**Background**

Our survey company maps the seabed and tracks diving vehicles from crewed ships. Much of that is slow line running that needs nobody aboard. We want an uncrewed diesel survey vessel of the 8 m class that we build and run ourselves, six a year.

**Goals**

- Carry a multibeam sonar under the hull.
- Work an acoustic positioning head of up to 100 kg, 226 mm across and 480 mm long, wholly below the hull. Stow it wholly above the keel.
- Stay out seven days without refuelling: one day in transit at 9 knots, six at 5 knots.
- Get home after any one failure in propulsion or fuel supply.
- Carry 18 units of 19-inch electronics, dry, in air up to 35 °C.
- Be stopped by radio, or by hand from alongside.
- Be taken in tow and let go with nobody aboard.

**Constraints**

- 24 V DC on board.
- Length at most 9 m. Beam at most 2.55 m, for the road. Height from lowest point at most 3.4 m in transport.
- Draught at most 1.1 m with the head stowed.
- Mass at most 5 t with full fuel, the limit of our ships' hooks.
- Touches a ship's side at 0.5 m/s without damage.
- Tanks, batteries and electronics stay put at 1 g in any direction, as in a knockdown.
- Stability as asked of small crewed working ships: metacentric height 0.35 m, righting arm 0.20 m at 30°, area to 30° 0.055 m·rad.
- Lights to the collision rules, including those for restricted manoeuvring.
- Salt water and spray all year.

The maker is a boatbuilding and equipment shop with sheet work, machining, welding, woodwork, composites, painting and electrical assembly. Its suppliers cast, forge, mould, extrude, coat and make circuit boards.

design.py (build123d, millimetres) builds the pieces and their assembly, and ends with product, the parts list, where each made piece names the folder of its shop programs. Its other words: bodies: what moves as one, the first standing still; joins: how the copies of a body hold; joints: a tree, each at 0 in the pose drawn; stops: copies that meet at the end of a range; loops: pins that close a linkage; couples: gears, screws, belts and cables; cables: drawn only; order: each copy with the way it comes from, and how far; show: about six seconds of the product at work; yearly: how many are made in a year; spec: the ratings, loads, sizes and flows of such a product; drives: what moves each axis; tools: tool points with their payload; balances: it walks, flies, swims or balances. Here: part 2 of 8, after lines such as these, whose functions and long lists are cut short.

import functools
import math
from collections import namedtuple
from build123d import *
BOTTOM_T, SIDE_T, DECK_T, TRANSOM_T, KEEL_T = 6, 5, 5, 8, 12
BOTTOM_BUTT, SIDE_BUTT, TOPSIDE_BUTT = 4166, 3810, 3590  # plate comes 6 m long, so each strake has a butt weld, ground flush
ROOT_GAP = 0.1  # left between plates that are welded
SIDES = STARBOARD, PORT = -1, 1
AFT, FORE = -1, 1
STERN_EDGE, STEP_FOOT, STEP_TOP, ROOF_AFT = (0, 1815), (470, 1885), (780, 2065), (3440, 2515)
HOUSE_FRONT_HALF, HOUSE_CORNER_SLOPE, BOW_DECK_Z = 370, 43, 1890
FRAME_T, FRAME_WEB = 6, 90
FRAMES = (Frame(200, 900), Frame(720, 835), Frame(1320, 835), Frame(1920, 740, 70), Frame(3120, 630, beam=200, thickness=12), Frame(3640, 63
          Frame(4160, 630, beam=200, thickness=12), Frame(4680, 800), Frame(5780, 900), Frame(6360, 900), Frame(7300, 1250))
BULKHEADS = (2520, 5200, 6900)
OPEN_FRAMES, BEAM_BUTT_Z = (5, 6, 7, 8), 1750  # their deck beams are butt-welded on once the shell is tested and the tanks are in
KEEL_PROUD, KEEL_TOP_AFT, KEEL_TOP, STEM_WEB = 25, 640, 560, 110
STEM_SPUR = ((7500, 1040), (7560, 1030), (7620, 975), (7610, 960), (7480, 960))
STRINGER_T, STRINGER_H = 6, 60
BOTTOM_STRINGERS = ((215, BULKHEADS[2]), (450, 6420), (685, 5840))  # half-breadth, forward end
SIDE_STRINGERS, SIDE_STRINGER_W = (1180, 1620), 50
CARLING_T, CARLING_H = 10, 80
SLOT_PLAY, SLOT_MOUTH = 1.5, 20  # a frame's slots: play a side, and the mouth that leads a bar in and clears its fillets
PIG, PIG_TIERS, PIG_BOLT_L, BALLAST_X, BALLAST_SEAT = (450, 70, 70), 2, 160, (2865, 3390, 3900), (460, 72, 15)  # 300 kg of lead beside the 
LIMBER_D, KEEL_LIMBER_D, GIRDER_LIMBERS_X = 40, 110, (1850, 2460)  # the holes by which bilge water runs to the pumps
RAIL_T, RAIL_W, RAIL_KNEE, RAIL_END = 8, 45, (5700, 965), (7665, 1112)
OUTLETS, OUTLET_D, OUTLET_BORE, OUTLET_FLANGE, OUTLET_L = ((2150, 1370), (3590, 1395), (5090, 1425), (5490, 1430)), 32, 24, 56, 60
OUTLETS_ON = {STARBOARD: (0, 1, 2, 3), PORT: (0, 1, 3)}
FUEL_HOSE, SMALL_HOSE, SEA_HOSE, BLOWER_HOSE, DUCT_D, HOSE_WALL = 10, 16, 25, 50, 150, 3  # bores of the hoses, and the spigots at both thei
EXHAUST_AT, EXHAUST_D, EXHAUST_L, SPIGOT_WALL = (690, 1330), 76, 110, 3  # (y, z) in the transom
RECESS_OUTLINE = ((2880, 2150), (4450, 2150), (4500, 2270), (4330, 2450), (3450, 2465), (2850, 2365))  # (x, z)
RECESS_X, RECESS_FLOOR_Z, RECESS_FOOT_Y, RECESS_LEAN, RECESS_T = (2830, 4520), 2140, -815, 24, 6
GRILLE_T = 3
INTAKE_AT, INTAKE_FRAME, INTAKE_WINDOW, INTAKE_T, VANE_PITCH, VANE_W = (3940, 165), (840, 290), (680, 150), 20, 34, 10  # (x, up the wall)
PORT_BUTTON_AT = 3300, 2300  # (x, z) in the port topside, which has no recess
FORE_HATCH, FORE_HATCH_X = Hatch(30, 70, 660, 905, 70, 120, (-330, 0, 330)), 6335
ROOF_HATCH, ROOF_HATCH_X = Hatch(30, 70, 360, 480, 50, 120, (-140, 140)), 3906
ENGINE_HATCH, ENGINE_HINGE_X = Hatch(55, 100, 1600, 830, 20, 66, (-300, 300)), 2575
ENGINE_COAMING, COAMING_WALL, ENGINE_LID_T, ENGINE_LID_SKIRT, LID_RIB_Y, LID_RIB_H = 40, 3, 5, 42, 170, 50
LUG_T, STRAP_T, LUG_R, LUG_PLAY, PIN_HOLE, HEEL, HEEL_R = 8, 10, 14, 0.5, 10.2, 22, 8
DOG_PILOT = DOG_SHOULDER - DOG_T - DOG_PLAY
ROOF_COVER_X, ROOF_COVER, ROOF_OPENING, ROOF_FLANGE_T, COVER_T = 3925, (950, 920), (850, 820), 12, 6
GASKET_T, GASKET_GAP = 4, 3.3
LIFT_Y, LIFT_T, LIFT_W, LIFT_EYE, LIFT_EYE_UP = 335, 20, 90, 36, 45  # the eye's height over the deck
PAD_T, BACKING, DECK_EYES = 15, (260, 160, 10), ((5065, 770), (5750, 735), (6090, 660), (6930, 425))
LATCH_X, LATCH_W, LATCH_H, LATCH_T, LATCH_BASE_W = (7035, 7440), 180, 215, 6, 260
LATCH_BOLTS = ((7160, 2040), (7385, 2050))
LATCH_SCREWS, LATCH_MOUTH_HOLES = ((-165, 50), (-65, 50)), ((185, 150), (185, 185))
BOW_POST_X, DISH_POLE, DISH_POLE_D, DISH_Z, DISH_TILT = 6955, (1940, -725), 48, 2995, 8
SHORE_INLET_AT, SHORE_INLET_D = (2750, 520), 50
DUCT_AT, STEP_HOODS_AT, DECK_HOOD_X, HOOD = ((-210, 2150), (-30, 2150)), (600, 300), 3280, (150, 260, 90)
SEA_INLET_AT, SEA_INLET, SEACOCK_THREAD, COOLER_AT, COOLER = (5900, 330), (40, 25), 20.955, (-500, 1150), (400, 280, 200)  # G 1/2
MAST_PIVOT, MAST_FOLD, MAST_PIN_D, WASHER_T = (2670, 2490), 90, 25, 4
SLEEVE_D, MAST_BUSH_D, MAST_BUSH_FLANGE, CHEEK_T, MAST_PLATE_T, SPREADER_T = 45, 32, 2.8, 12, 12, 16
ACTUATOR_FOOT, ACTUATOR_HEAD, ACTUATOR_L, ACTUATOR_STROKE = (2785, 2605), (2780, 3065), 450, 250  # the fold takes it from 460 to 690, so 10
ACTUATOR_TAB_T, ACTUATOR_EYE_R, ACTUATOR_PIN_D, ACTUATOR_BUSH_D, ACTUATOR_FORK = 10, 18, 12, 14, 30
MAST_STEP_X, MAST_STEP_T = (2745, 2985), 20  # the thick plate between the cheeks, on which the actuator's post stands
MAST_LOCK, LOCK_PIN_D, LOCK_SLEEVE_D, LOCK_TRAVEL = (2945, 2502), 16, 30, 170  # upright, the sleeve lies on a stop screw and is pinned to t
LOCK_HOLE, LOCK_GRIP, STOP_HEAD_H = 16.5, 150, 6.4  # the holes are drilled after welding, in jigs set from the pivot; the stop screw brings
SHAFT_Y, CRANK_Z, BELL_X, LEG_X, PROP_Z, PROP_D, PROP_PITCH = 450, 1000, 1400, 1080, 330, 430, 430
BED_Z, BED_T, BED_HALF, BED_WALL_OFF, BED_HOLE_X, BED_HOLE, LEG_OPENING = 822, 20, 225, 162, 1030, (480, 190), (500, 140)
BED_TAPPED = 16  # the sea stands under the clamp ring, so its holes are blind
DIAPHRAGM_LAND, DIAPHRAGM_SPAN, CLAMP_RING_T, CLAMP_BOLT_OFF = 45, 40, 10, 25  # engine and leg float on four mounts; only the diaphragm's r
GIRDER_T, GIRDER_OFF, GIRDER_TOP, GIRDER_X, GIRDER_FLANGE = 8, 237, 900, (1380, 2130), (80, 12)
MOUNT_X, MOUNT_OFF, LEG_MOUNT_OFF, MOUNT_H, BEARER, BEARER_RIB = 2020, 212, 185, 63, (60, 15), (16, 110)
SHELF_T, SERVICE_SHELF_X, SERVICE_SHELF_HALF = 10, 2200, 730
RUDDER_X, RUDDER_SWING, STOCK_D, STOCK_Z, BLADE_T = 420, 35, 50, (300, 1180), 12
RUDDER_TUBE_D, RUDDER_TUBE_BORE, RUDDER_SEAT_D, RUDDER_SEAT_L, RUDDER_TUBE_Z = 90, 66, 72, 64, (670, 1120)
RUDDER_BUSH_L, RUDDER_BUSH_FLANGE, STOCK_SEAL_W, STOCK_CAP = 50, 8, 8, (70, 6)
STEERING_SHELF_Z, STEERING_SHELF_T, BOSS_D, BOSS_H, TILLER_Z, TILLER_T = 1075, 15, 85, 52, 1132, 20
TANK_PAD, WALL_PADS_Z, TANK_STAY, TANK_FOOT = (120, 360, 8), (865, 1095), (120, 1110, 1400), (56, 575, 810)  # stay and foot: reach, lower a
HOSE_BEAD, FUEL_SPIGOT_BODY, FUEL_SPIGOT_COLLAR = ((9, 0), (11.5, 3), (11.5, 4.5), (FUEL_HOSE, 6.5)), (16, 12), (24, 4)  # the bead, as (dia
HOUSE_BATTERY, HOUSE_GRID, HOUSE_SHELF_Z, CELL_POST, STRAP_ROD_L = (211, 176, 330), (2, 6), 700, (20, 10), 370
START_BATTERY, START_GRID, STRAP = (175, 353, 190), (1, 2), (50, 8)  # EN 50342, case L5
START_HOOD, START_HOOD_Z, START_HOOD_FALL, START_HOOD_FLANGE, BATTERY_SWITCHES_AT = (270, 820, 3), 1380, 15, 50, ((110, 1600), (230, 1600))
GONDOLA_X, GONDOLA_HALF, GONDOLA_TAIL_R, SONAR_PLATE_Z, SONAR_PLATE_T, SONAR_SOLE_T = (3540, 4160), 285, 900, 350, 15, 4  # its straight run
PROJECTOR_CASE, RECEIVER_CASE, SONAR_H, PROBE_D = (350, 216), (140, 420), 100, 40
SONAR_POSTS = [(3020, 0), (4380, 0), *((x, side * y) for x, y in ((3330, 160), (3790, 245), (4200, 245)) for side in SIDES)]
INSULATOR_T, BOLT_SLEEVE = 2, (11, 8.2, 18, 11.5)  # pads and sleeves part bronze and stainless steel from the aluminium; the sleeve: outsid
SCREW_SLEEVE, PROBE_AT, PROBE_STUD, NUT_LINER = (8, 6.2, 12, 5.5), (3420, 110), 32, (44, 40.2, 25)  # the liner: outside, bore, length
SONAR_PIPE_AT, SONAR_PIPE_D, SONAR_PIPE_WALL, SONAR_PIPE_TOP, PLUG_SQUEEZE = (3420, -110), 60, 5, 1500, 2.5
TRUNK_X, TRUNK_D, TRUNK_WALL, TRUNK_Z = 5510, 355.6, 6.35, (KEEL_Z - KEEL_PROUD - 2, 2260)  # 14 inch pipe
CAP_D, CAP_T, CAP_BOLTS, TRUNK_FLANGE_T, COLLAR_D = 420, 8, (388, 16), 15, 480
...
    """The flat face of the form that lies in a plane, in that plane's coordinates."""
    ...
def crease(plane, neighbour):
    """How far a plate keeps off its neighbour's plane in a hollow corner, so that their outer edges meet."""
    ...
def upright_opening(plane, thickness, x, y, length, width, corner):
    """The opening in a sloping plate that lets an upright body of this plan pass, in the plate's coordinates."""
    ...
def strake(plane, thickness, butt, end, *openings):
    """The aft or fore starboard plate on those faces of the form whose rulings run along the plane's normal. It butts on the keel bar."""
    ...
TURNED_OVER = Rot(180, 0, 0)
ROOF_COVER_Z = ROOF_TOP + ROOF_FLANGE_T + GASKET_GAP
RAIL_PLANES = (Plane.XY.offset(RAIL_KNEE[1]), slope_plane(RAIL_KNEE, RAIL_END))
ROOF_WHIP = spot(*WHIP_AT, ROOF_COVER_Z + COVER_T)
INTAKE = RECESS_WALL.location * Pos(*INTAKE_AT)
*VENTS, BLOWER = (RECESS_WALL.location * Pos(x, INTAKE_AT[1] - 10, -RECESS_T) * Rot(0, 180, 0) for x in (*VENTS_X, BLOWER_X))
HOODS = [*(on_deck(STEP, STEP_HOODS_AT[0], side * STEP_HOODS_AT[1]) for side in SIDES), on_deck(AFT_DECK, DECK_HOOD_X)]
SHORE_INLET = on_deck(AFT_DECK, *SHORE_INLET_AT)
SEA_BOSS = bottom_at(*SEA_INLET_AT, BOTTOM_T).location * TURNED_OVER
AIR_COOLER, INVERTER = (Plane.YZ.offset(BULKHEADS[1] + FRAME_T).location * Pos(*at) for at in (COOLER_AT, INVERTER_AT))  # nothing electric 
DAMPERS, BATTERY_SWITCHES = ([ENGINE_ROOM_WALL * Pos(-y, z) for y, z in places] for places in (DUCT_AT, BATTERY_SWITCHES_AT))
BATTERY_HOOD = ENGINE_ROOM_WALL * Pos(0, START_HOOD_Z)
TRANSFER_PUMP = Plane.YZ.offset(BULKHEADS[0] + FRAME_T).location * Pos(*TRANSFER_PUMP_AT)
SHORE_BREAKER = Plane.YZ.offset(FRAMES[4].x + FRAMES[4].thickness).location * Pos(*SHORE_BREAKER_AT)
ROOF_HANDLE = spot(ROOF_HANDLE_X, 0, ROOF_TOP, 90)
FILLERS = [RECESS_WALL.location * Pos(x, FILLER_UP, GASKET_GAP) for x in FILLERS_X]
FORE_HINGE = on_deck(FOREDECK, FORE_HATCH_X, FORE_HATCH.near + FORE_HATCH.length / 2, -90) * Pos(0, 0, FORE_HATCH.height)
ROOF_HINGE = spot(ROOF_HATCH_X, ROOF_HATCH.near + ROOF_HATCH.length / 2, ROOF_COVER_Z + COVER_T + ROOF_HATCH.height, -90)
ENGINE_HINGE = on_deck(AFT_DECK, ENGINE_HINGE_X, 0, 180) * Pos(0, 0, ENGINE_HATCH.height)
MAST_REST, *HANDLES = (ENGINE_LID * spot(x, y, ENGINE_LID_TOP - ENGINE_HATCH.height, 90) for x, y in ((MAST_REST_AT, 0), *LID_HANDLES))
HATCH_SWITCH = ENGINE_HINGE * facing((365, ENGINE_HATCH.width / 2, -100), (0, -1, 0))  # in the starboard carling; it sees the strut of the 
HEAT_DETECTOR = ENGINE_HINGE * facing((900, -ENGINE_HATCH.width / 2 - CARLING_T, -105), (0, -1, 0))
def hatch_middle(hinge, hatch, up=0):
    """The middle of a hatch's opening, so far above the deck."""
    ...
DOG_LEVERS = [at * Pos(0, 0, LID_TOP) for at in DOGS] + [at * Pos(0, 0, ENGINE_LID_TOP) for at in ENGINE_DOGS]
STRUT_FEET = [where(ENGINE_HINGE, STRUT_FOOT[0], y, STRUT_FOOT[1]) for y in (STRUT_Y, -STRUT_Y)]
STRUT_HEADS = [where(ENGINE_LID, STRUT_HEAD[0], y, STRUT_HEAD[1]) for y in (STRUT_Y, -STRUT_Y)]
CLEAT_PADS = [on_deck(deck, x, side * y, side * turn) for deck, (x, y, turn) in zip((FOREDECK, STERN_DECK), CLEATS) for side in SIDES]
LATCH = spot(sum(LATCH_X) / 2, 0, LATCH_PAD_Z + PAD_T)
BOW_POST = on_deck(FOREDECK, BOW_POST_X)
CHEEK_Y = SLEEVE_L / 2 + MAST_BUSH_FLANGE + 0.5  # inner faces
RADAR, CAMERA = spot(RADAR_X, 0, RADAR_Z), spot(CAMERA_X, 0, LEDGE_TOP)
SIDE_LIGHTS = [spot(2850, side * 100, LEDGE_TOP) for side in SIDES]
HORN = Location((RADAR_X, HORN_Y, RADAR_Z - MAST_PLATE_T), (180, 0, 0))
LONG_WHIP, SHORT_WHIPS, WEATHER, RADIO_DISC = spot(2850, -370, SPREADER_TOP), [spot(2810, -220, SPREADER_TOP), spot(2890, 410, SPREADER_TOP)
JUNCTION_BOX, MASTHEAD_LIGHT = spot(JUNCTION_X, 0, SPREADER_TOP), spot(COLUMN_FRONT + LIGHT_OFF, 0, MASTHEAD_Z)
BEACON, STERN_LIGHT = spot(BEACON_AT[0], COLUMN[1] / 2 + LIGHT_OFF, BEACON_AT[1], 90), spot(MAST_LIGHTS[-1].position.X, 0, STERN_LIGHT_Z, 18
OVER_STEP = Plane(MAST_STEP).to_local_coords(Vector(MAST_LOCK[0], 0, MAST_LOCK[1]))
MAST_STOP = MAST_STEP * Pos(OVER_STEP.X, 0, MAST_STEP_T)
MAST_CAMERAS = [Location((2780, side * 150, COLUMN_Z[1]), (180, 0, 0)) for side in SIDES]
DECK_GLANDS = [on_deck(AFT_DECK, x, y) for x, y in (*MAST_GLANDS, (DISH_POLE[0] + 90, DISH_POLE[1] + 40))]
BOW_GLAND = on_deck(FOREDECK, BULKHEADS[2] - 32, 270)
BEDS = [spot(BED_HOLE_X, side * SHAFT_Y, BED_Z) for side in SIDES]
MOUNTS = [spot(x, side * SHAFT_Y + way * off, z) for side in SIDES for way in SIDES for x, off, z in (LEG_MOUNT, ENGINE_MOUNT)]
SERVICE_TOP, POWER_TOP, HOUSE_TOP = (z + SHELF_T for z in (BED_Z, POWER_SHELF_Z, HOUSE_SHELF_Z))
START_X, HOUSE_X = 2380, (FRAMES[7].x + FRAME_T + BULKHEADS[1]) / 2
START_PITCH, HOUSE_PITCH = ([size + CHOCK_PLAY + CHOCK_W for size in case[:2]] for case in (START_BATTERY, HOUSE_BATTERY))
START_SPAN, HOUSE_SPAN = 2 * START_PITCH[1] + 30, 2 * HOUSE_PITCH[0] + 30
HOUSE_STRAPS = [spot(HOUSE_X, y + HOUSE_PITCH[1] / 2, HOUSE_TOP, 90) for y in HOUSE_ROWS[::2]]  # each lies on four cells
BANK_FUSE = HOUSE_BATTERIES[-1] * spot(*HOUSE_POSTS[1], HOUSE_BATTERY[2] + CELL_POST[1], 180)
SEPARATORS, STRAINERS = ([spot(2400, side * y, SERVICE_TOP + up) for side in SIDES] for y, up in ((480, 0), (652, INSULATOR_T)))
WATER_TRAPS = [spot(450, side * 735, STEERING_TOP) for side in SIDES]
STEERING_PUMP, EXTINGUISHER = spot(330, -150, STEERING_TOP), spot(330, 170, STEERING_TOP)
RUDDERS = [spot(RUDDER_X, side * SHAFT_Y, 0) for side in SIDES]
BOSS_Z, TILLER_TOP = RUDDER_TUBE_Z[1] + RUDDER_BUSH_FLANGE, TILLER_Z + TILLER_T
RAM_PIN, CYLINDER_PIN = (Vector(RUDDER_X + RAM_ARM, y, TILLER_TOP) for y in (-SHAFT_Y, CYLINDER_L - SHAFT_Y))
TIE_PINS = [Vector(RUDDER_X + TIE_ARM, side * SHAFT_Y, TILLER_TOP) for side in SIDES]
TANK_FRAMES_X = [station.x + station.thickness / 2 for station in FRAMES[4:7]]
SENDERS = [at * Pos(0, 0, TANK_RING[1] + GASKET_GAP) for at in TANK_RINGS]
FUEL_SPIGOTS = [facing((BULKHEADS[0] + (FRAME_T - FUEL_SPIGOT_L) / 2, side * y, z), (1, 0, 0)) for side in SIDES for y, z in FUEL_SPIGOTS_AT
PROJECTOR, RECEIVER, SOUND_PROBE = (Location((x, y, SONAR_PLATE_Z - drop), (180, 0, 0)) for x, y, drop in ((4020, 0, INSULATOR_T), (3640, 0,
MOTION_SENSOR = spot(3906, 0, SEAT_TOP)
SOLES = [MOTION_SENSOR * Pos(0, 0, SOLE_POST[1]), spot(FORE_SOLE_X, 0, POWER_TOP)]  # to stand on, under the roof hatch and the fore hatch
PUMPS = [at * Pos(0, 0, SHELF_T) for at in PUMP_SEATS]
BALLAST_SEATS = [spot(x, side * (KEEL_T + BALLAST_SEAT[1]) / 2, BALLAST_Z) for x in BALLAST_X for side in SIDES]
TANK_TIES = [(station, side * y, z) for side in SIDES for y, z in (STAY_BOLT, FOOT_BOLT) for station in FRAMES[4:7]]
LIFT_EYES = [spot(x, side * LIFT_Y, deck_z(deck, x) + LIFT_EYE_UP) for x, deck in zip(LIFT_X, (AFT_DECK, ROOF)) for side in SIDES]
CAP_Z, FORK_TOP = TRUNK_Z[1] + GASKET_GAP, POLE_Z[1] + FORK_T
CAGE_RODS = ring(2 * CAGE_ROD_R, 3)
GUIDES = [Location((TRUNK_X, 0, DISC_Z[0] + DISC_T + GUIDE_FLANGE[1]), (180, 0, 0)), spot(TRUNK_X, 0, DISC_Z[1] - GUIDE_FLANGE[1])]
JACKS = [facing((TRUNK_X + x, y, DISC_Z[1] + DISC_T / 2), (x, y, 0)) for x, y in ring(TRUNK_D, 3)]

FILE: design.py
DISTRIBUTION, TRANSFORMER, CONTROL_BOX = spot(5500, 370, POWER_TOP + SOLE_POST[1]), spot(5500, 620, POWER_TOP), spot(5600, -330, POWER_TOP)  # posts lift the first over the waterline
RACK_BASE_Z = POWER_TOP + RACK_MOUNT_H
RACK_TOP, RACK_FACE = RACK_BASE_Z + RACK_FRAME_T + RACK[0], RACK[2] + RACK_FRAME_T
RACK_BACK = Plane((RACK_BACK_X, 0, RACK_TOP - RACK[0] / 2), x_dir=(0, 0, 1), z_dir=(-1, 0, 0)).location
RACK_FEET, RACK_STEADIES = ([(x, side * BEARER_Y) for x in stations for side in SIDES] for stations in (RACK_MOUNTS_X, [RACK_STEADY_X]))
# from the bottom: first unit, height in units, depth, and what each socket serves, from starboard to port
RACK_SLOTS = {
    "Converter unit": (0, 3, 320, ("network", "Vehicle computer", "Radio", "Ethernet switch", "motion sensor", "dish", "radar", "camera", "mast", "supply")),
    "Sonar processor": (3, 3, 400, ("supply", "projector", "receiver", "probe", "motion sensor", "network")),
    "Acoustic transceiver": (6, 3, 350, ("supply", "head", "network")),
    "Survey computer": (9, 3, 390, ("supply", "network")),
    "Ethernet switch": (12, 1, 250, ("dish", "radar", "camera", "mast", "Converter unit", "Survey computer", "Acoustic transceiver", "Radio", "Sonar processor", "Vehicle computer", "supply")),
    "Radio": (13, 2, 300, ("VHF", "mobile", "data", "mast GNSS", "beacon", "stop", "network", "bow GNSS", "supply")),
    "Vehicle computer": (15, 3, 380, ("engine 1", "engine 2", "tank 1", "tank 2", "bilge 1", "bilge 2", "bilge 3", "rudder", "hatch", "stop", "supply", "network", "drivers")),
}
RACKED = {name: RACK_BACK * Pos((first + (units - RACK_UNITS) / 2) * RACK_UNIT, 0, RACK_FACE) for name, (first, units, *_) in RACK_SLOTS.items()}
TRANSITS = [Plane((x, side * TRANSIT_AT[0], TRANSIT_AT[1]), x_dir=(0, way, 0), z_dir=(way, 0, 0)).location for x, way in ((BULKHEADS[0], -1), (BULKHEADS[1] + FRAME_T, 1)) for side in SIDES]
TRANSIT_WINDOW = [n * TRANSIT_PITCH + 4 for n in TRANSIT_GRID]
TRAY_Z = TRANSIT_AT[1] - TRANSIT_WINDOW[1] / 2 - 35

# Bolt patterns of the bought units, and the thickness of their feet
FOOT = 6
CLAMP_R, CLAMP_RUN = BED_HOLE[1] / 2 + CLAMP_BOLT_OFF, BED_HOLE[0] - BED_HOLE[1]
CLAMP_BOLTS = [*grid(110, 2 * CLAMP_R), *(point for angle in (33, 80) for point in grid(CLAMP_RUN + 2 * CLAMP_R * cos(angle), 2 * CLAMP_R * sin(angle)))]
FEET = {"separator": grid(100, 100), "strainer": grid(100, 100), "trap": grid(260, 120), "steering pump": grid(130, 200), "extinguisher": grid(150, 150), "pump": [(-58, 0), (58, 0)],
        "motion sensor": grid(170, 170), "distribution": grid(430, 200), "transformer": grid(300, 170), "control box": grid(264, 130), "inverter": border(450, 180, 1, 2),
        "transit": grid(TRANSIT_WINDOW[0] + 30, TRANSIT_WINDOW[1] + 30), "vent": grid(200, 180), "filler": ring(74, 3, 90), "sender": ring(176, 8, 22.5), "post": ring(54, 3, 180),
        "projector": grid(380, 250), "receiver": grid(170, 400), "cleat": [(-45, 0), (45, 0)], "mount": [(-55, 0), (55, 0)], "rest": [(-52, 0), (52, 0)], "radar": grid(141, 233),
        "camera": ring(146, 4), "leg": CLAMP_BOLTS, "latch": [(x, y) for x in (-170, 0, 150) for y in (-110, 110)],
        "guide": ring(136, 4, 45), "head": ring(132, 4, 45), "nut": ring(58, 4, 45), "ram motor": ring(100, 4, 45), "box lid": grid(220, 140),
        "blower": grid(110, 130), "hood": border(HOOD[0] + 26, HOOD[1] + 26, 1, 2), "cooler": border(COOLER[0] + 30, COOLER[1] - 20, 1, 2), "shore inlet": ring(80, 3), "sole": grid(450, 350),
        "along": [(-42, 0), (42, 0)], "across": [(0, -42), (0, 42)], "junction box": [(0, -77), (0, 77)],
        "damper": grid(140, 140), "battery switch": grid(70, 110), "transfer pump": grid(110, 130), "shore breaker": grid(110, 120), "pig": [(-150, 0), (150, 0)],
        "battery hood": [(x, 32) for x in (-360, -120, 120, 360)],
        "intake": [*border(INTAKE_FRAME[0] - 70, INTAKE_FRAME[1] - 50, 6, 2), *(((k - 2.5) * (INTAKE_FRAME[0] - 70) / 6, 25 - INTAKE_FRAME[1] / 2) for k in range(6))],
        "roof cover": border(ROOF_COVER[0] - 50, ROOF_COVER[1] - 50, 7, 7)}


def rack_screws(units):
    return grid(units * RACK_UNIT - 12.7, RACK_HOLES)


def seated(places, points, up):
    return [at * Pos(x, y, up) for at in places for x, y in points]


def pinned(points, width):
    """Bolts that lie athwartships through these points, and their nuts."""
    return [facing(p + Vector(0, -width / 2, 0), (0, -1, 0)) for p in points], [facing(p + Vector(0, width / 2, 0), (0, 1, 0)) for p in points]


HINGE_W = STRAP_T + 2 * (LUG_PLAY + LUG_T)
HINGE_PINS = {name: [[hinge * facing((0, y + way * HINGE_W / 2, 0), (0, way, 0)) for y in hatch.lugs] for way in (-1, 1)]
              for name, hinge, hatch in (("fore", FORE_HINGE, FORE_HATCH), ("roof", ROOF_HINGE, ROOF_HATCH), ("engine", ENGINE_HINGE, ENGINE_HATCH))}
STRUT_PINS = [pinned(points, HINGE_W) for points in (STRUT_FEET, STRUT_HEADS)]
ACTUATOR_NUTS = [facing((x, ACTUATOR_FORK / 2, z), (0, 1, 0)) for x, z in (ACTUATOR_FOOT, ACTUATOR_HEAD)]
LATCH_PINS = pinned([Vector(x, 0, z) for x, z in LATCH_BOLTS], LATCH_W)
TRUNK_AXIS, RAM_MOTOR = spot(TRUNK_X, 0, 0), spot(TRUNK_X, 0, DISC_Z[2] + DISC_T + SUPPORT_H)
START_BOLTS, HOUSE_BOLTS = [spot(START_X, side * START_SPAN / 2, SERVICE_TOP) for side in SIDES], [at * Pos(0, side * HOUSE_SPAN / 2) for at in HOUSE_STRAPS for side in SIDES]

# Every group of fasteners: the piece, and the seat of each copy. The plates take their holes from this table.
# Screws in tapped holes go in with a locking sealant, which also shuts those that pass through a deck, wall or tank; it has no entry among the joins
FIXINGS = {
    "mounts": ("Bolt M10x20", seated(MOUNTS, FEET["mount"], FOOT)),
    "engines": ("Lock nut M16", seated(MOUNTS, [(0, 0)], MOUNT_H + BEARER[1])),
    "legs": ("Bolt M8x25", seated(BEDS, FEET["leg"], BED_T + GASKET_GAP + CLAMP_RING_T)),
    "separators": ("Screw M6x16", seated(SEPARATORS, FEET["separator"], FOOT)),
    "strainers": ("Screw M6x20", seated(STRAINERS, FEET["strainer"], FOOT + INSULATOR_T)),
    "traps": ("Screw M6x16", seated(WATER_TRAPS, FEET["trap"], FOOT)),
    "steering pump": ("Screw M6x16", seated([STEERING_PUMP], FEET["steering pump"], FOOT)),
    "extinguisher": ("Screw M6x16", seated([EXTINGUISHER], FEET["extinguisher"], FOOT)),
    "pumps": ("Screw M6x16", seated(PUMPS, FEET["pump"], FOOT)),
    "motion sensor": ("Screw M6x16", seated([MOTION_SENSOR], FEET["motion sensor"], FOOT)),
    **{name: ("Screw M6x16", seated([at], FEET[name], FOOT)) for name, at in (("distribution", DISTRIBUTION), ("transformer", TRANSFORMER), ("control box", CONTROL_BOX), ("shore breaker", SHORE_BREAKER))},
    **{name: ("Screw M6x12", seated(places, FEET[name], FOOT)) for name, places in (("inverter", [INVERTER]), ("damper", DAMPERS), ("battery switch", BATTERY_SWITCHES), ("transfer pump", [TRANSFER_PUMP]))},
    "battery hood": ("Screw M6x12", seated([BATTERY_HOOD], FEET["battery hood"], START_HOOD[2])),
    "tank bolts": ("Bolt M12x40", [facing((station.x - TANK_PAD[2], y, z), (-1, 0, 0)) for station, y, z in TANK_TIES]),
    "tank nuts": ("Lock nut M12", [facing((station.x + station.thickness, y, z), (1, 0, 0)) for station, y, z in TANK_TIES]),
    "ballast": (f"Bolt M10x{PIG_BOLT_L}", seated(BALLAST_SEATS, FEET["pig"], BALLAST_SEAT[2] + PIG_TIERS * PIG[2])),
    "board": ("Screw M3x6", seated([CONTROL_BOX], border(*BOARD_HOLES), BOARD_Z + BOARD_T)),
    "box lid": ("Screw M5x12", seated([CONTROL_BOX], FEET["box lid"], 84)),
    "aft transits": ("Screw M5x12", seated(TRANSITS[:2], FEET["transit"], FOOT)),
    "fore transits": ("Screw M5x12", seated(TRANSITS[2:], FEET["transit"], FOOT)),
    "vents": ("Screw M5x12", seated(VENTS, FEET["vent"], FOOT)),
    "fillers": ("Screw M6x30", seated(FILLERS, FEET["filler"], FOOT + INSULATOR_T)),
    "filler nuts": ("Lock nut M6", [at * TURNED_OVER for at in seated(FILLERS, FEET["filler"], -GASKET_GAP - RECESS_T)]),
    "blower": ("Screw M5x12", seated([BLOWER], FEET["blower"], FOOT)),
    "step hoods": ("Screw M5x12", seated(HOODS[:2], FEET["hood"], FOOT)),
    "deck hood": ("Screw M5x12", seated(HOODS[2:], FEET["hood"], FOOT)),
    "shore inlet": ("Screw M5x12", seated([SHORE_INLET], FEET["shore inlet"], FOOT)),
    "cooler": ("Screw M6x12", seated([AIR_COOLER], FEET["cooler"], FOOT)),
    "senders": ("Screw M6x20", seated(SENDERS, FEET["sender"], FOOT)),
    "soles": ("Screw M6x20", seated(SOLES, FEET["sole"], SOLE[2])),
    "intake": ("Screw M5x30", seated([INTAKE], FEET["intake"], INTAKE_T + GRILLE_T)),
    "start strap": ("Bolt M10x220", [at * Pos(0, 0, START_BATTERY[2] + STRAP[1]) for at in START_BOLTS]),
    "house rods": (f"Rod M10x{STRAP_ROD_L}", [at * Pos(0, 0, STRAP_ROD_L - SHELF_T) for at in HOUSE_BOLTS]),
    "house strap": ("Lock nut M10", [at * Pos(0, 0, HOUSE_BATTERY[2] + STRAP[1]) for at in HOUSE_BOLTS]),
    "bank fuse": ("Bolt M8x20", [BANK_FUSE * Pos(0, 0, FOOT)]),
    "rack": ("Lock nut M8", [Pos(x, y, RACK_BASE_Z + RACK_FRAME_T) for x, y in RACK_FEET]),
    "rack hood": ("Lock nut M8", [Pos(x, y, RACK_TOP + RACK_T) for x, y in RACK_STEADIES]),
    **{name: ("Screw M6x12", seated([RACKED[name]], rack_screws(units), 3)) for name, (_, units, *_) in RACK_SLOTS.items()},
    "projector": ("Bolt M8x30", seated([PROJECTOR], FEET["projector"], 12 + INSULATOR_T)),
    "receiver": ("Bolt M8x30", seated([RECEIVER], FEET["receiver"], 12 + INSULATOR_T)),
    "probe": ("Lock nut M8", [Pos(*PROBE_AT, SONAR_PLATE_Z + SONAR_PLATE_T + INSULATOR_T)]),
    "sonar sole": ("Screw M6x16", [Pos(x, y, SONAR_PLATE_Z - INSULATOR_T - SONAR_H) * TURNED_OVER for x, y in SONAR_POSTS]),
    "tillers": ("Set screw M10x12", [at * facing((0, STOCK_D / 2 + 12, TILLER_TOP + 15), (0, 1, 0)) for at in RUDDERS]),
    "stock caps": ("Bolt M10x20", seated(RUDDERS, [(0, 0)], STOCK_Z[1] + STOCK_CAP[1])),
    "tie bar": ("Shoulder screw 16x16", [Pos(p) for p in TIE_PINS]),
    "cylinder": ("Shoulder screw 16x20", [Pos(RAM_PIN), Pos(CYLINDER_PIN)]),
    "lower guide": ("Screw M6x25", seated([GUIDES[0] * TURNED_OVER], FEET["guide"], GUIDE_WASHER[2])),
    "upper guide": ("Screw M6x25", seated([GUIDES[1] * TURNED_OVER], FEET["guide"], GUIDE_WASHER[2])),
    "head": ("Bolt M8x30", seated([TRUNK_AXIS], FEET["head"], POLE_Z[0] + INSULATOR_T)),
    "jacks": (f"Bolt M12x{JACK_L}", [at * Pos(0, 0, JACK_L - (TRUNK_D - DISC_D) / 2) for at in JACKS]),
    "jack nuts": ("Lock nut M12", [at * Pos(0, 0, JACK_BOSS[1]) for at in JACKS]),
    "nut": ("Screw M6x40", seated([TRUNK_AXIS], FEET["nut"], FORK_TOP + 12 + 2 * INSULATOR_T)),
    "ram motor": ("Screw M6x40", seated([RAM_MOTOR], FEET["ram motor"], FOOT)),
    "cage": ("Bolt M10x25", seated([TRUNK_AXIS], CAGE_RODS, CAP_Z + CAP_T)),
    "cap": ("Bolt M8x25", seated([TRUNK_AXIS], ring(*CAP_BOLTS), CAP_Z + CAP_T)),
    "roof cover": ("Bolt M8x20", seated([spot(ROOF_COVER_X, 0, ROOF_COVER_Z)], FEET["roof cover"], COVER_T)),
    **{f"{name} pins": ("Bolt M10x40", pins[0]) for name, pins in HINGE_PINS.items()},
    **{f"{name} nuts": ("Lock nut M10", pins[1]) for name, pins in HINGE_PINS.items()},
    "dogs": ("Shoulder screw 10x12", [at * Pos(0, 0, -DOG_PILOT) for at in DOG_LEVERS]),
    "strut foot pins": ("Bolt M8x40", STRUT_PINS[0][0]), "strut foot nuts": ("Lock nut M8", STRUT_PINS[0][1]),
    "strut head pins": ("Bolt M8x40", STRUT_PINS[1][0]), "strut head nuts": ("Lock nut M8", STRUT_PINS[1][1]),
    "rest": ("Screw M6x20", seated([MAST_REST, *HANDLES], FEET["rest"], FOOT)),  # bedded in sealant
    "rest nuts": ("Lock nut M6", seated([at * TURNED_OVER for at in (MAST_REST, *HANDLES)], FEET["rest"], ENGINE_LID_T)),
    "roof handle": ("Screw M6x20", seated([ROOF_HANDLE], FEET["rest"], FOOT)),
    "roof handle nuts": ("Lock nut M6", seated([ROOF_HANDLE * TURNED_OVER], FEET["rest"], DECK_T)),
    "whip nut": ("Lock nut M12", [ROOF_WHIP * TURNED_OVER * Pos(0, 0, COVER_T)]),
    "bow cleats": ("Bolt M10x25", seated(CLEAT_PADS[:2], FEET["cleat"], PAD_T + 11)),
    "stern cleats": ("Bolt M10x25", seated(CLEAT_PADS[2:], FEET["cleat"], PAD_T + 11)),
    "latch": ("Bolt M10x25", seated([LATCH], FEET["latch"], 12)),
    "latch pins": ("Bolt M12x200", LATCH_PINS[0]), "latch nuts": ("Lock nut M12", LATCH_PINS[1]),
    "latch cover": ("Screw M6x16", seated([LATCH], LATCH_SCREWS, LATCH_H)),
    "bow post": ("Screw M5x12", seated([BOW_POST], FEET["post"], FOOT)),
    "dish": ("Set screw M10x12", [facing((DISH_POLE[0] + DISH_POLE_D / 2 + 12, DISH_POLE[1], DISH_Z - 75), (1, 0, 0))]),
    "mast pin": ("Bolt M10x25", [facing((MAST_PIVOT[0], CHEEK_Y + CHEEK_T + 0.5 + WASHER_T, MAST_PIVOT[1]), (0, 1, 0))]),
    "mast stop": ("Bolt M10x40", [MAST_STOP * Pos(0, 0, OVER_STEP.Z - MAST_STEP_T - LOCK_SLEEVE_D / 2 - STOP_HEAD_H)]), "mast stop nut": ("Lock nut M10", [MAST_STOP]),
    "actuator foot pin": ("Shoulder screw 12x30", [ACTUATOR_NUTS[0] * TURNED_OVER]), "actuator foot nut": ("Lock nut M10", ACTUATOR_NUTS[:1]),
    "actuator head pin": ("Shoulder screw 12x30", [ACTUATOR_NUTS[1] * TURNED_OVER]), "actuator head nut": ("Lock nut M10", ACTUATOR_NUTS[1:]),
    "radar": ("Bolt M8x25", seated([RADAR * TURNED_OVER], FEET["radar"], MAST_PLATE_T)),
    "camera": ("Screw M6x16", seated([CAMERA], FEET["camera"], FOOT)),
    # what must point one way has two screws
    "side lights": ("Screw M6x16", seated(SIDE_LIGHTS, FEET["along"], FOOT)),
    "stern light": ("Screw M6x16", seated([STERN_LIGHT], FEET["across"], FOOT)),
    "masthead light": ("Screw M6x16", seated([MASTHEAD_LIGHT], FEET["across"], FOOT)),
    "weather": ("Screw M6x16", seated([WEATHER], FEET["along"], FOOT)),
    "mast cameras": ("Screw M6x16", seated(MAST_CAMERAS, FEET["across"], FOOT)),
    "horn": ("Screw M6x16", seated([HORN], FEET["across"], FOOT)),
    "junction box": ("Screw M6x16", seated([JUNCTION_BOX], FEET["junction box"], FOOT)),
}
SLEEVED = {"Bolt sleeve": ("projector", "receiver", "head", "probe"), "Screw sleeve": ("fillers", "strainers", "nut")}


def seats(*groups):
    return [at for group in groups for at in FIXINGS[group][1]]


def on_plate(plate, places):
    """These places as points of a plate that lies in this plane or location."""
    plane = plate if isinstance(plate, Plane) else Plane(plate)
    return [tuple(plane.to_local_coords(at.position))[:2] for at in places]


def fasteners(piece):
    return seats(*(group for group, (name, _) in FIXINGS.items() if name == piece))


def outlet_plane(side, number):
    return on_side(*OUTLETS[number], side)


# ================================================================ plating
def bottom_strake(end, *openings):
    """Each opening lets an upright body pass: x, y, length, width, corner radius."""
    with BuildPart() as plate:
        add(strake(BOTTOM_PLANE, BOTTOM_T, BOTTOM_BUTT, end))
        for x, y, *plan in openings:
            plane = bottom_at(x, y)
            extrude(upright_opening(plane, BOTTOM_T, x, -abs(y), *plan).moved(plane.location), amount=20, both=True, mode=Mode.SUBTRACT)
    return plate.part


DRIVE_OPENINGS = (RUDDER_X, SHAFT_Y, RUDDER_TUBE_D, RUDDER_TUBE_D, RUDDER_TUBE_D / 2), (BED_HOLE_X, SHAFT_Y, *LEG_OPENING, 50)
TRUNK_OPENING = TRUNK_X, 0.01, TRUNK_D, TRUNK_D, TRUNK_D / 2


def make_aft_bottom_starboard():
    return bottom_strake(AFT, *DRIVE_OPENINGS, (*SONAR_PIPE_AT, SONAR_PIPE_D, SONAR_PIPE_D, SONAR_PIPE_D / 2))


def make_aft_bottom_port():
    return mirror(bottom_strake(AFT, *DRIVE_OPENINGS), Plane.XZ)


def make_fore_bottom_starboard():
    with BuildPart() as plate:
        add(bottom_strake(FORE, TRUNK_OPENING))
        with Locations(SEA_BOSS):
            Cylinder(SEA_INLET[0] / 2 + ROOT_GAP, 30, mode=Mode.SUBTRACT)
    return plate.part


def make_fore_bottom_port():
    return mirror(bottom_strake(FORE, TRUNK_OPENING), Plane.XZ)


def side_strake(end, side):
    with BuildPart() as plate:
        add(strake(SIDE_PLANE, SIDE_T, SIDE_BUTT, end))
        with Locations(*(outlet_plane(STARBOARD, number).location for number in OUTLETS_ON[side])):
            Cylinder(OUTLET_D / 2 + ROOT_GAP, 30, mode=Mode.SUBTRACT)
    return plate.part


def make_aft_side_starboard():
    return side_strake(AFT, STARBOARD)


def make_aft_side_port():
    return mirror(side_strake(AFT, PORT), Plane.XZ)


def make_fore_side_starboard():
    return side_strake(FORE, STARBOARD)


def make_fore_side_port():
    return mirror(side_strake(FORE, PORT), Plane.XZ)


def recessed_strake(end):
    with BuildPart() as recess:
        with BuildSketch(Plane.XZ) as mouth:
            outline(*RECESS_OUTLINE)
            fillet(mouth.vertices(), 25)
        extrude(amount=1200)
    with BuildPart() as plate:
        add(strake(TOPSIDE_PLANE, DECK_T, TOPSIDE_BUTT, end, recess.part))
    return plate.part


def make_aft_topside_starboard():
    return recessed_strake(AFT)


def make_aft_topside_port():
    with BuildPart() as plate:
        add(strake(TOPSIDE_PLANE, DECK_T, TOPSIDE_BUTT, AFT))
        with Locations(on_side(*PORT_BUTTON_AT, STARBOARD, DECK_T, topside_body).location):
            Cylinder(11, 30, mode=Mode.SUBTRACT)  # tapped M22 x 1.5
    return mirror(plate.part, Plane.XZ)


def make_fore_topside_starboard():
    return recessed_strake(FORE)


def make_fore_topside_port():
    return mirror(strake(TOPSIDE_PLANE, DECK_T, TOPSIDE_BUTT, FORE), Plane.XZ)


def make_transom():
    with BuildPart() as plate:
        with BuildSketch():
            add(inside(Plane.YZ, TRANSOM_T))
            holes(EXHAUST_D + 2 * ROOT_GAP, [(side * EXHAUST_AT[0], EXHAUST_AT[1]) for side in SIDES])
        extrude(amount=TRANSOM_T)
    return plate.part

def plain_deck(plane, *kept_off):
    with BuildPart() as plate:
        with BuildSketch():
            add(deck_outline(plane, *kept_off))
        extrude(amount=DECK_T)
    return plate.part


def make_stern_deck():
    return plain_deck(STERN_DECK, under(STEP.offset(crease(STERN_DECK, STEP))))


def hood_openings(deck, hoods, screws):
    """In the open sketch."""
    with Locations(*on_plate(deck, hoods)):
        RectangleRounded(*HOOD[:2], 5, mode=Mode.SUBTRACT)
    holes(5, on_plate(deck, seats(screws)))


def make_deck_step():
    with BuildPart() as plate:
        with BuildSketch():
            add(deck_outline(STEP, under(STERN_DECK.offset(crease(STEP, STERN_DECK)))))
            hood_openings(STEP, HOODS[:2], "step hoods")
        extrude(amount=DECK_T)
    return plate.part


def make_house_front():
    return plain_deck(HOUSE_FRONT, under(FOREDECK.offset(crease(HOUSE_FRONT, FOREDECK))))


def make_house_corner():
    return plain_deck(HOUSE_CORNERS[0], under(FOREDECK.offset(crease(HOUSE_CORNERS[0], FOREDECK))))


def make_bow_step():
    with BuildPart() as plate:
        with BuildSketch():
            add(inside(BOW_STEP, DECK_T))
            window(-2000, 2000, BOW_DECK_Z - DECK_T, FAR, Mode.INTERSECT)
        extrude(amount=DECK_T)
    return plate.part


def make_bow_deck():
    return plain_deck(BOW_DECK)


def make_aft_deck():
    with BuildPart() as plate:
        with BuildSketch():
            add(deck_outline(AFT_DECK))
            with Locations(*on_plate(AFT_DECK, [hatch_middle(ENGINE_HINGE, ENGINE_HATCH)])):
                RectangleRounded(ENGINE_HATCH.length, ENGINE_HATCH.width, ENGINE_HATCH.corner, mode=Mode.SUBTRACT)
            holes(25, on_plate(AFT_DECK, DECK_GLANDS))  # tapped M25 x 1.5
            hood_openings(AFT_DECK, HOODS[2:], "deck hood")
            holes(SHORE_INLET_D + 1, on_plate(AFT_DECK, [SHORE_INLET]))
            holes(5, on_plate(AFT_DECK, seats("shore inlet")))
            middle = AFT_DECK.offset(DECK_T / 2)
            with Locations(*on_plate(middle, [Pos(middle.intersect(Axis(at.position, (0, 0, 1)))) for at in LIFT_EYES[:2]])):
                Rectangle(LIFT_T / cos(AFT_DECK_SLOPE) + DECK_T * tan(AFT_DECK_SLOPE) + 2 * ROOT_GAP, LIFT_W + 2 * ROOT_GAP, mode=Mode.SUBTRACT)
        extrude(amount=DECK_T)
    return plate.part


def make_roof():
    with BuildPart() as plate:
        with BuildSketch():
            add(deck_outline(ROOF))
            with Locations((ROOF_COVER_X, 0)):
                RectangleRounded(*ROOF_OPENING, 30, mode=Mode.SUBTRACT)
            holes(6.6, on_plate(ROOF, seats("roof handle")))
        extrude(amount=DECK_T)
    return plate.part


def make_foredeck():
    with BuildPart() as plate:
        with BuildSketch():
            add(deck_outline(FOREDECK, house_body(crease(FOREDECK, HOUSE_FRONT), crease(FOREDECK, HOUSE_CORNERS[0]))))
            with Locations(*on_plate(FOREDECK, [hatch_middle(FORE_HINGE, FORE_HATCH)])):
                RectangleRounded(FORE_HATCH.width, FORE_HATCH.length, FORE_HATCH.corner, mode=Mode.SUBTRACT)
            add(upright_opening(FOREDECK, DECK_T, TRUNK_X, 0, TRUNK_D, TRUNK_D, TRUNK_D / 2), mode=Mode.SUBTRACT)
            holes(5, on_plate(FOREDECK, seats("bow post")))
            holes(25, on_plate(FOREDECK, [BOW_GLAND]))
        extrude(amount=DECK_T)
    return plate.part


def spray_rail(plane, x0, x1):
    with BuildPart() as rail:
        with BuildSketch():
            add(section_of(side_body(SIDE_T + RAIL_W), plane))
            for level in (0, RAIL_T):
                add(section_of(side_body(SIDE_T + ROOT_GAP), plane.offset(level)), mode=Mode.SUBTRACT)
            window(x0, x1, -2000, -ROOT_GAP / 2, Mode.INTERSECT)
        extrude(amount=RAIL_T)
    return rail.part


def make_aft_spray_rail():
    return spray_rail(RAIL_PLANES[0], 0, RAIL_KNEE[0] - 1)


def make_fore_spray_rail():
    return spray_rail(RAIL_PLANES[1], 0, math.dist(RAIL_KNEE, RAIL_END))


# ================================================================ framing
def centre_section():
    return section_of(bottom_body(), Plane.XZ), section_of(side_body(), Plane.XZ)


def keel_limbers(*stations):
    """Holes beside the pumps that let the water over from the other side, in the open sketch."""
    holes(LIMBER_D, [(x - PUMP_SEAT[0], bottom_at(x - PUMP_SEAT[0], KEEL_T / 2).origin.Z + 0.7 * LIMBER_D) for x in stations])


def make_keel_bar():
    with BuildPart() as bar:
        with BuildSketch():
            add(centre_section()[0].moved(Pos(0, -KEEL_PROUD)))
            start, end = TRANSOM_T + ROOT_GAP, TRUNK_X - TRUNK_D / 2 - ROOT_GAP
            outline((start, 0), (end, 0), (end, KEEL_TOP), (BULKHEADS[0] - 100, KEEL_TOP), (BULKHEADS[0] - 300, KEEL_TOP_AFT), (start, KEEL_TOP_AFT), mode=Mode.INTERSECT)
            keel_limbers(PUMPS_AT[2][0])
        extrude(amount=KEEL_T)
    return bar.part


@functools.cache
def stem_outline():
    profile = only(centre_section()[0] & centre_section()[1])
    with BuildSketch() as hollow:
        add(profile.moved(Pos(-STEM_WEB, STEM_WEB)))
        window(0, FAR, KEEL_TOP, FAR, Mode.INTERSECT)
    with BuildSketch() as stem:
        add(profile.moved(Pos(-5, -KEEL_PROUD)))
        add(hollow.sketch, mode=Mode.SUBTRACT)
        outline(*STEM_SPUR)
        window(TRUNK_X + TRUNK_D / 2 + ROOT_GAP, FAR, 0, BOW_DECK_Z - ROOT_GAP, Mode.INTERSECT)
    return stem.sketch


def make_stem_bar():
    with BuildPart() as bar:
        with BuildSketch():
            add(stem_outline())
            keel_limbers(PUMPS_AT[3][0])
        extrude(amount=KEEL_T, dir=(0, 0, 1))
    return bar.part


@functools.cache
def stringer_outline(y, end):
    hull = inside(fore_and_aft(-y, STRINGER_T), STRINGER_T)
    with BuildSketch() as stringer:
        add(hull)
        add(hull.moved(Pos(0, STRINGER_H)), mode=Mode.SUBTRACT)
        window(BULKHEADS[0] + FRAME_T + ROOT_GAP, end - ROOT_GAP, 0, 1200, Mode.INTERSECT)
    return stringer.sketch


def limbers(y, stations):
    """Half-round holes at the foot of a fore-and-aft member, in the open sketch."""
    holes(LIMBER_D, [(x, bottom_at(x, y).origin.Z) for x in stations])


def bottom_stringer(number):
    y, end = BOTTOM_STRINGERS[number]
    with BuildPart() as bar:
        with BuildSketch():
            add(stringer_outline(y, end))
            limbers(y, [x + 80 for x in (*BULKHEADS, *(station.x for station in FRAMES)) if BULKHEADS[0] <= x < end - 200])
        extrude(amount=STRINGER_T, dir=(0, 0, 1))
    return bar.part


def make_inner_stringer():
    return bottom_stringer(0)


def make_middle_stringer():
    return bottom_stringer(1)


def make_outer_stringer():
    return bottom_stringer(2)


def side_stringer(z):
    plane = Plane.XY.offset(z)
    with BuildPart() as bar:
        with BuildSketch():
            add(section_of(side_body(-ROOT_GAP), plane))
            add(section_of(side_body(-SIDE_STRINGER_W), plane), mode=Mode.SUBTRACT)
            window(TRANSOM_T + ROOT_GAP, BULKHEADS[2] - ROOT_GAP, -2000, 0, Mode.INTERSECT)
        extrude(amount=STRINGER_T)
    return bar.part


def make_lower_side_stringer():
    return side_stringer(SIDE_STRINGERS[0])


def make_upper_side_stringer():
    return side_stringer(SIDE_STRINGERS[1])


def top_of(sketch, x0, x1):
    """How high a fore-and-aft member stands between two stations."""
    return only(sketch & Face(Wire.make_polygon([(x0, 0), (x1, 0), (x1, 1300), (x0, 1300)]))).bounding_box().max.Y


def notch(x, y, width, top, mouth):
    """The slot for a bar that stands on the bottom, in the open sketch."""
    half, foot = width / 2 + SLOT_PLAY, bottom_at(x, max(abs(y), KEEL_T / 2)).origin.Z
    window(y - half, y + half, 0, top + SLOT_PLAY, Mode.SUBTRACT)
    outline((y - half - 3 * mouth, foot - 2 * mouth), (y + half + 3 * mouth, foot - 2 * mouth), (y + half, foot + mouth), (y - half, foot + mouth), mode=Mode.SUBTRACT)


def notches(x, thickness, mouth):
    """Slots in a frame for keel and stringers, in the open sketch. The stringers are only tacked until the frames have drawn them into line."""
    notch(x, 0, KEEL_T, KEEL_TOP_AFT if x < BULKHEADS[0] else KEEL_TOP if x < TRUNK_X else top_of(stem_outline(), x, x + thickness), mouth)
    for side in SIDES:
        for y, end in BOTTOM_STRINGERS:
            if BULKHEADS[0] < x < end:
                notch(x, side * y, STRINGER_T, top_of(stringer_outline(y, end), x, x + thickness), mouth)
        for z in SIDE_STRINGERS if x < BULKHEADS[2] else ():
            root = min(-on_side(at, z, grow=-SIDE_STRINGER_W).origin.Y for at in (x, x + thickness)) - SLOT_PLAY
            window(side * root, side * 2000, z - SLOT_PLAY, z + STRINGER_T + SLOT_PLAY, Mode.SUBTRACT)


def recess_room(grow):
    """The cross-section of the recess, grown so much."""
    foot = Vector(RECESS_FOOT_Y + grow * (1 - sin(RECESS_LEAN)) / cos(RECESS_LEAN), RECESS_FLOOR_Z - grow)
    return Face(Wire.make_polygon([foot, foot + Vector(sin(RECESS_LEAN), cos(RECESS_LEAN)) * 800, (-2000, 3000), (-2000, foot.Y)]))


def frame(number, upper=False):
    """A frame, or the deck beam that closes it."""
    x, floor, depth, beam, thickness = FRAMES[number - 1]
    hull, recessed = inside(Plane.YZ.offset(x), thickness), RECESS_X[0] < x < RECESS_X[1]
    with BuildSketch() as opening:
        add(hull.moved(Pos(0, depth)))
        for shift in ((FRAME_WEB, 0), (-FRAME_WEB, 0), (0, -beam)):
            add(hull.moved(Pos(*shift)), mode=Mode.INTERSECT)
        window(-2000, 2000, floor, FAR, Mode.INTERSECT)
        if recessed:
            add(recess_room(FRAME_WEB + 20), mode=Mode.SUBTRACT)
        long_edges = [e for e in opening.edges().filter_by(GeomType.LINE) if e.length > 120]
        fillet([v for v in opening.vertices() if sum(e.distance_to(v) < 1e-3 for e in long_edges) == 2], 40)
    with BuildPart() as plate:
        with BuildSketch():
            add(hull)
            add(opening.sketch, mode=Mode.SUBTRACT)
            notches(x, thickness, SLOT_MOUTH)
            if x < BULKHEADS[2]:
                holes(KEEL_LIMBER_D, [(0, bottom_at(x, KEEL_T / 2).origin.Z)])
            if number == 3:  # drains the corners outboard of the drive beds
                y = SHAFT_Y + BED_WALL_OFF + LIMBER_D
                holes(LIMBER_D, [(side * y, bottom_at(x, y).origin.Z) for side in SIDES])
            if recessed:
                add(recess_room(RECESS_T + ROOT_GAP), mode=Mode.SUBTRACT)
            for hinge, hatch, length, width in ((ENGINE_HINGE, ENGINE_HATCH, ENGINE_HATCH.length, ENGINE_HATCH.width), (FORE_HINGE, FORE_HATCH, FORE_HATCH.width, FORE_HATCH.length)):
                if abs(x - hatch_middle(hinge, hatch).position.X) < length / 2:
                    window(-width / 2 - CARLING_T - ROOT_GAP, width / 2 + CARLING_T + ROOT_GAP, 1700, FAR, Mode.SUBTRACT)
            if x + thickness / 2 in TANK_FRAMES_X:
                holes(13, [(y, z) for station, y, z in TANK_TIES if station.x == x])
            if number == 5:
                holes(6, on_plate(Plane.YZ, seats("shore breaker")))
            if number in OPEN_FRAMES:
                window(-2000, 2000, BEAM_BUTT_Z, FAR, Mode.INTERSECT if upper else Mode.SUBTRACT)
        extrude(amount=thickness)
    return plate.part


def make_frame_1():
    return frame(1)


def make_frame_2():
    return frame(2)


def make_frame_3():
    return frame(3)


def make_frame_4():
    return frame(4)


def make_frame_5():
    return frame(5)


def make_frame_6():
    return frame(6)


def make_frame_7():
    return frame(7)


def make_frame_8():
    return frame(8)


def make_frame_9():
    return frame(9)


def make_frame_10():
    return frame(10)


def make_frame_11():
    return frame(11)


def make_deck_beam_5():
    return frame(5, upper=True)


def make_deck_beam_6():
    return frame(6, upper=True)


def make_deck_beam_7():
    return frame(7, upper=True)


def make_deck_beam_8():
    return frame(8, upper=True)


def bulkhead(number):
    x = BULKHEADS[number]
    plane, transits = Plane.YZ.offset(x), TRANSITS[2 * number:2 * number + 2]
    with BuildPart() as plate:
        with BuildSketch():
            add(inside(plane, FRAME_T))
            notches(x, FRAME_T, FRAME_T)  # welded shut
            if transits:
                with Locations(*on_plate(plane, transits)):
                    RectangleRounded(*TRANSIT_WINDOW, 4, mode=Mode.SUBTRACT)
                holes(5, on_plate(plane, seats(("aft transits", "fore transits")[number])))
            if not number:
                holes(DUCT_D + 2 * ROOT_GAP, DUCT_AT)
                holes(FUEL_SPIGOT_BODY[0] + 4 * ROOT_GAP, on_plate(plane, FUEL_SPIGOTS))
                holes(6, on_plate(plane, seats("damper", "battery switch", "battery hood", "transfer pump")))
            if number == 1:
                holes(6, on_plate(plane, seats("cooler", "inverter")))
        extrude(amount=FRAME_T)
    return plate.part


def make_engine_bulkhead():
    return bulkhead(0)


def make_tank_bulkhead():
    return bulkhead(1)


def make_collision_bulkhead():
    return bulkhead(2)


def carling(deck, x0, x1, *sensors):
    """A girder under a deck, tapped M18 x 1 for these sensors."""
    top = lambda x: deck_z(deck.offset(-DECK_T), x)
    with BuildPart() as bar:
        with BuildSketch():
            outline((x0, top(x0)), (x0, top(x0) - CARLING_H), (x1, top(x1) - CARLING_H), (x1, top(x1)))
            if sensors:
                holes(SENSOR_THREAD, on_plate(Plane.XZ, sensors))
        extrude(amount=CARLING_T)
    return bar.part


def make_aft_carling():
    return carling(AFT_DECK, STEP_TOP[0] + 5, BULKHEADS[0] - ROOT_GAP, HATCH_SWITCH, HEAT_DETECTOR)


def make_fore_carling():
    return carling(FOREDECK, FRAMES[8].x + FRAME_T + ROOT_GAP, BULKHEADS[2] - ROOT_GAP)


def make_mast_girder():
    return carling(AFT_DECK, BULKHEADS[0] + FRAME_T + ROOT_GAP, FRAMES[4].x - ROOT_GAP)


def girder(y):
    start, end, crossed = FRAMES[2].x + FRAME_T + ROOT_GAP, BULKHEADS[0] - ROOT_GAP, FRAMES[3]
    with BuildPart() as plate:
        with BuildSketch():
            add(inside(fore_and_aft(-y, GIRDER_T), GIRDER_T))
            outline((start, 0), (end, 0), (end, BED_Z), (SERVICE_SHELF_X, BED_Z), (GIRDER_X[1], GIRDER_TOP), (GIRDER_X[0], GIRDER_TOP), (start, BED_Z), mode=Mode.INTERSECT)
            floor = max(crossed.floor, bottom_at(crossed.x, y + GIRDER_T).origin.Z + crossed.depth)
            window(crossed.x - ROOT_GAP, crossed.x + FRAME_T + ROOT_GAP, 0, floor + ROOT_GAP, Mode.SUBTRACT)
            limbers(y, GIRDER_LIMBERS_X)
        extrude(amount=GIRDER_T)
    return plate.part


def make_inner_girder():
    return girder(SHAFT_Y - GIRDER_OFF)


def make_outer_girder():
    return girder(SHAFT_Y + GIRDER_OFF)


def make_girder_flange():
    with BuildPart() as flange:
        with BuildSketch():
            window(*GIRDER_X, -GIRDER_FLANGE[0] / 2, GIRDER_FLANGE[0] / 2)
            holes(10, [(MOUNT_X + x, y) for x, y in FEET["mount"]])
        extrude(amount=GIRDER_FLANGE[1])
    return flange.part


BED_X = FRAMES[1].x + FRAME_T + ROOT_GAP, FRAMES[2].x - ROOT_GAP


def bed_wall(y):
    with BuildPart() as wall:
        with BuildSketch():
            add(inside(fore_and_aft(-y, GIRDER_T), GIRDER_T).moved(Pos(0, -ROOT_GAP)))
            window(*BED_X, 0, BED_Z, Mode.INTERSECT)
        extrude(amount=GIRDER_T)
    return wall.part


def make_inner_bed_wall():
    return bed_wall(SHAFT_Y - BED_WALL_OFF)


def make_outer_bed_wall():
    return bed_wall(SHAFT_Y + BED_WALL_OFF)


def make_drive_bed():
    with BuildPart() as bed:
        with BuildSketch():
            window(BED_X[0] - BED_HOLE_X, BED_X[1] - BED_HOLE_X, -BED_HALF, BED_HALF)
            SlotOverall(*BED_HOLE, mode=Mode.SUBTRACT)
            holes(10, [(x, side * LEG_MOUNT_OFF) for x, _ in FEET["mount"] for side in SIDES])
        extrude(amount=BED_T)
        bores(8, FEET["leg"], BED_T - BED_TAPPED, BED_T)
    return bed.part


def make_steering_shelf():
    plane = Plane.XY.offset(STEERING_SHELF_Z)
    with BuildPart() as shelf:
        with BuildSketch():
            add(inside(plane, STEERING_SHELF_T))
            window(FRAMES[0].x + FRAME_T + ROOT_GAP, FRAMES[1].x - ROOT_GAP, -2000, 2000, Mode.INTERSECT)
            holes(RUDDER_TUBE_D + 2 * ROOT_GAP, on_plate(plane, RUDDERS))
            holes(6, on_plate(plane, seats("traps", "steering pump", "extinguisher")))
        extrude(amount=STEERING_SHELF_T)
    return shelf.part


def make_service_shelf():
    with BuildPart() as shelf:
        with BuildSketch():
            window(SERVICE_SHELF_X, BULKHEADS[0] - ROOT_GAP, -SERVICE_SHELF_HALF, SERVICE_SHELF_HALF)
            holes(6, on_plate(Plane.XY, seats("separators", "strainers")))
            holes(10, on_plate(Plane.XY, START_BOLTS))
        extrude(amount=SHELF_T)
    return shelf.part


def make_battery_shelf():
    half = HOUSE_GRID[1] * HOUSE_PITCH[1] / 2 + 20
    with BuildPart() as shelf:
        with BuildSketch():
            window(FRAMES[7].x + FRAME_T + ROOT_GAP, BULKHEADS[1] - ROOT_GAP, -half, half)
            holes(10, on_plate(Plane.XY, HOUSE_BOLTS))
        extrude(amount=SHELF_T)
    return shelf.part


def make_power_shelf():
    with BuildPart() as shelf:
        with BuildSketch():
            add(inside(Plane.XY.offset(POWER_SHELF_Z), SHELF_T))
            window(BULKHEADS[1] + FRAME_T + ROOT_GAP, FRAMES[8].x - ROOT_GAP, -2000, 2000, Mode.INTERSECT)
            holes(TRUNK_D + 2 * ROOT_GAP, [(TRUNK_X, 0)])
            holes(6, on_plate(Plane.XY, seats("transformer", "control box")))
        extrude(amount=SHELF_T)
    return shelf.part
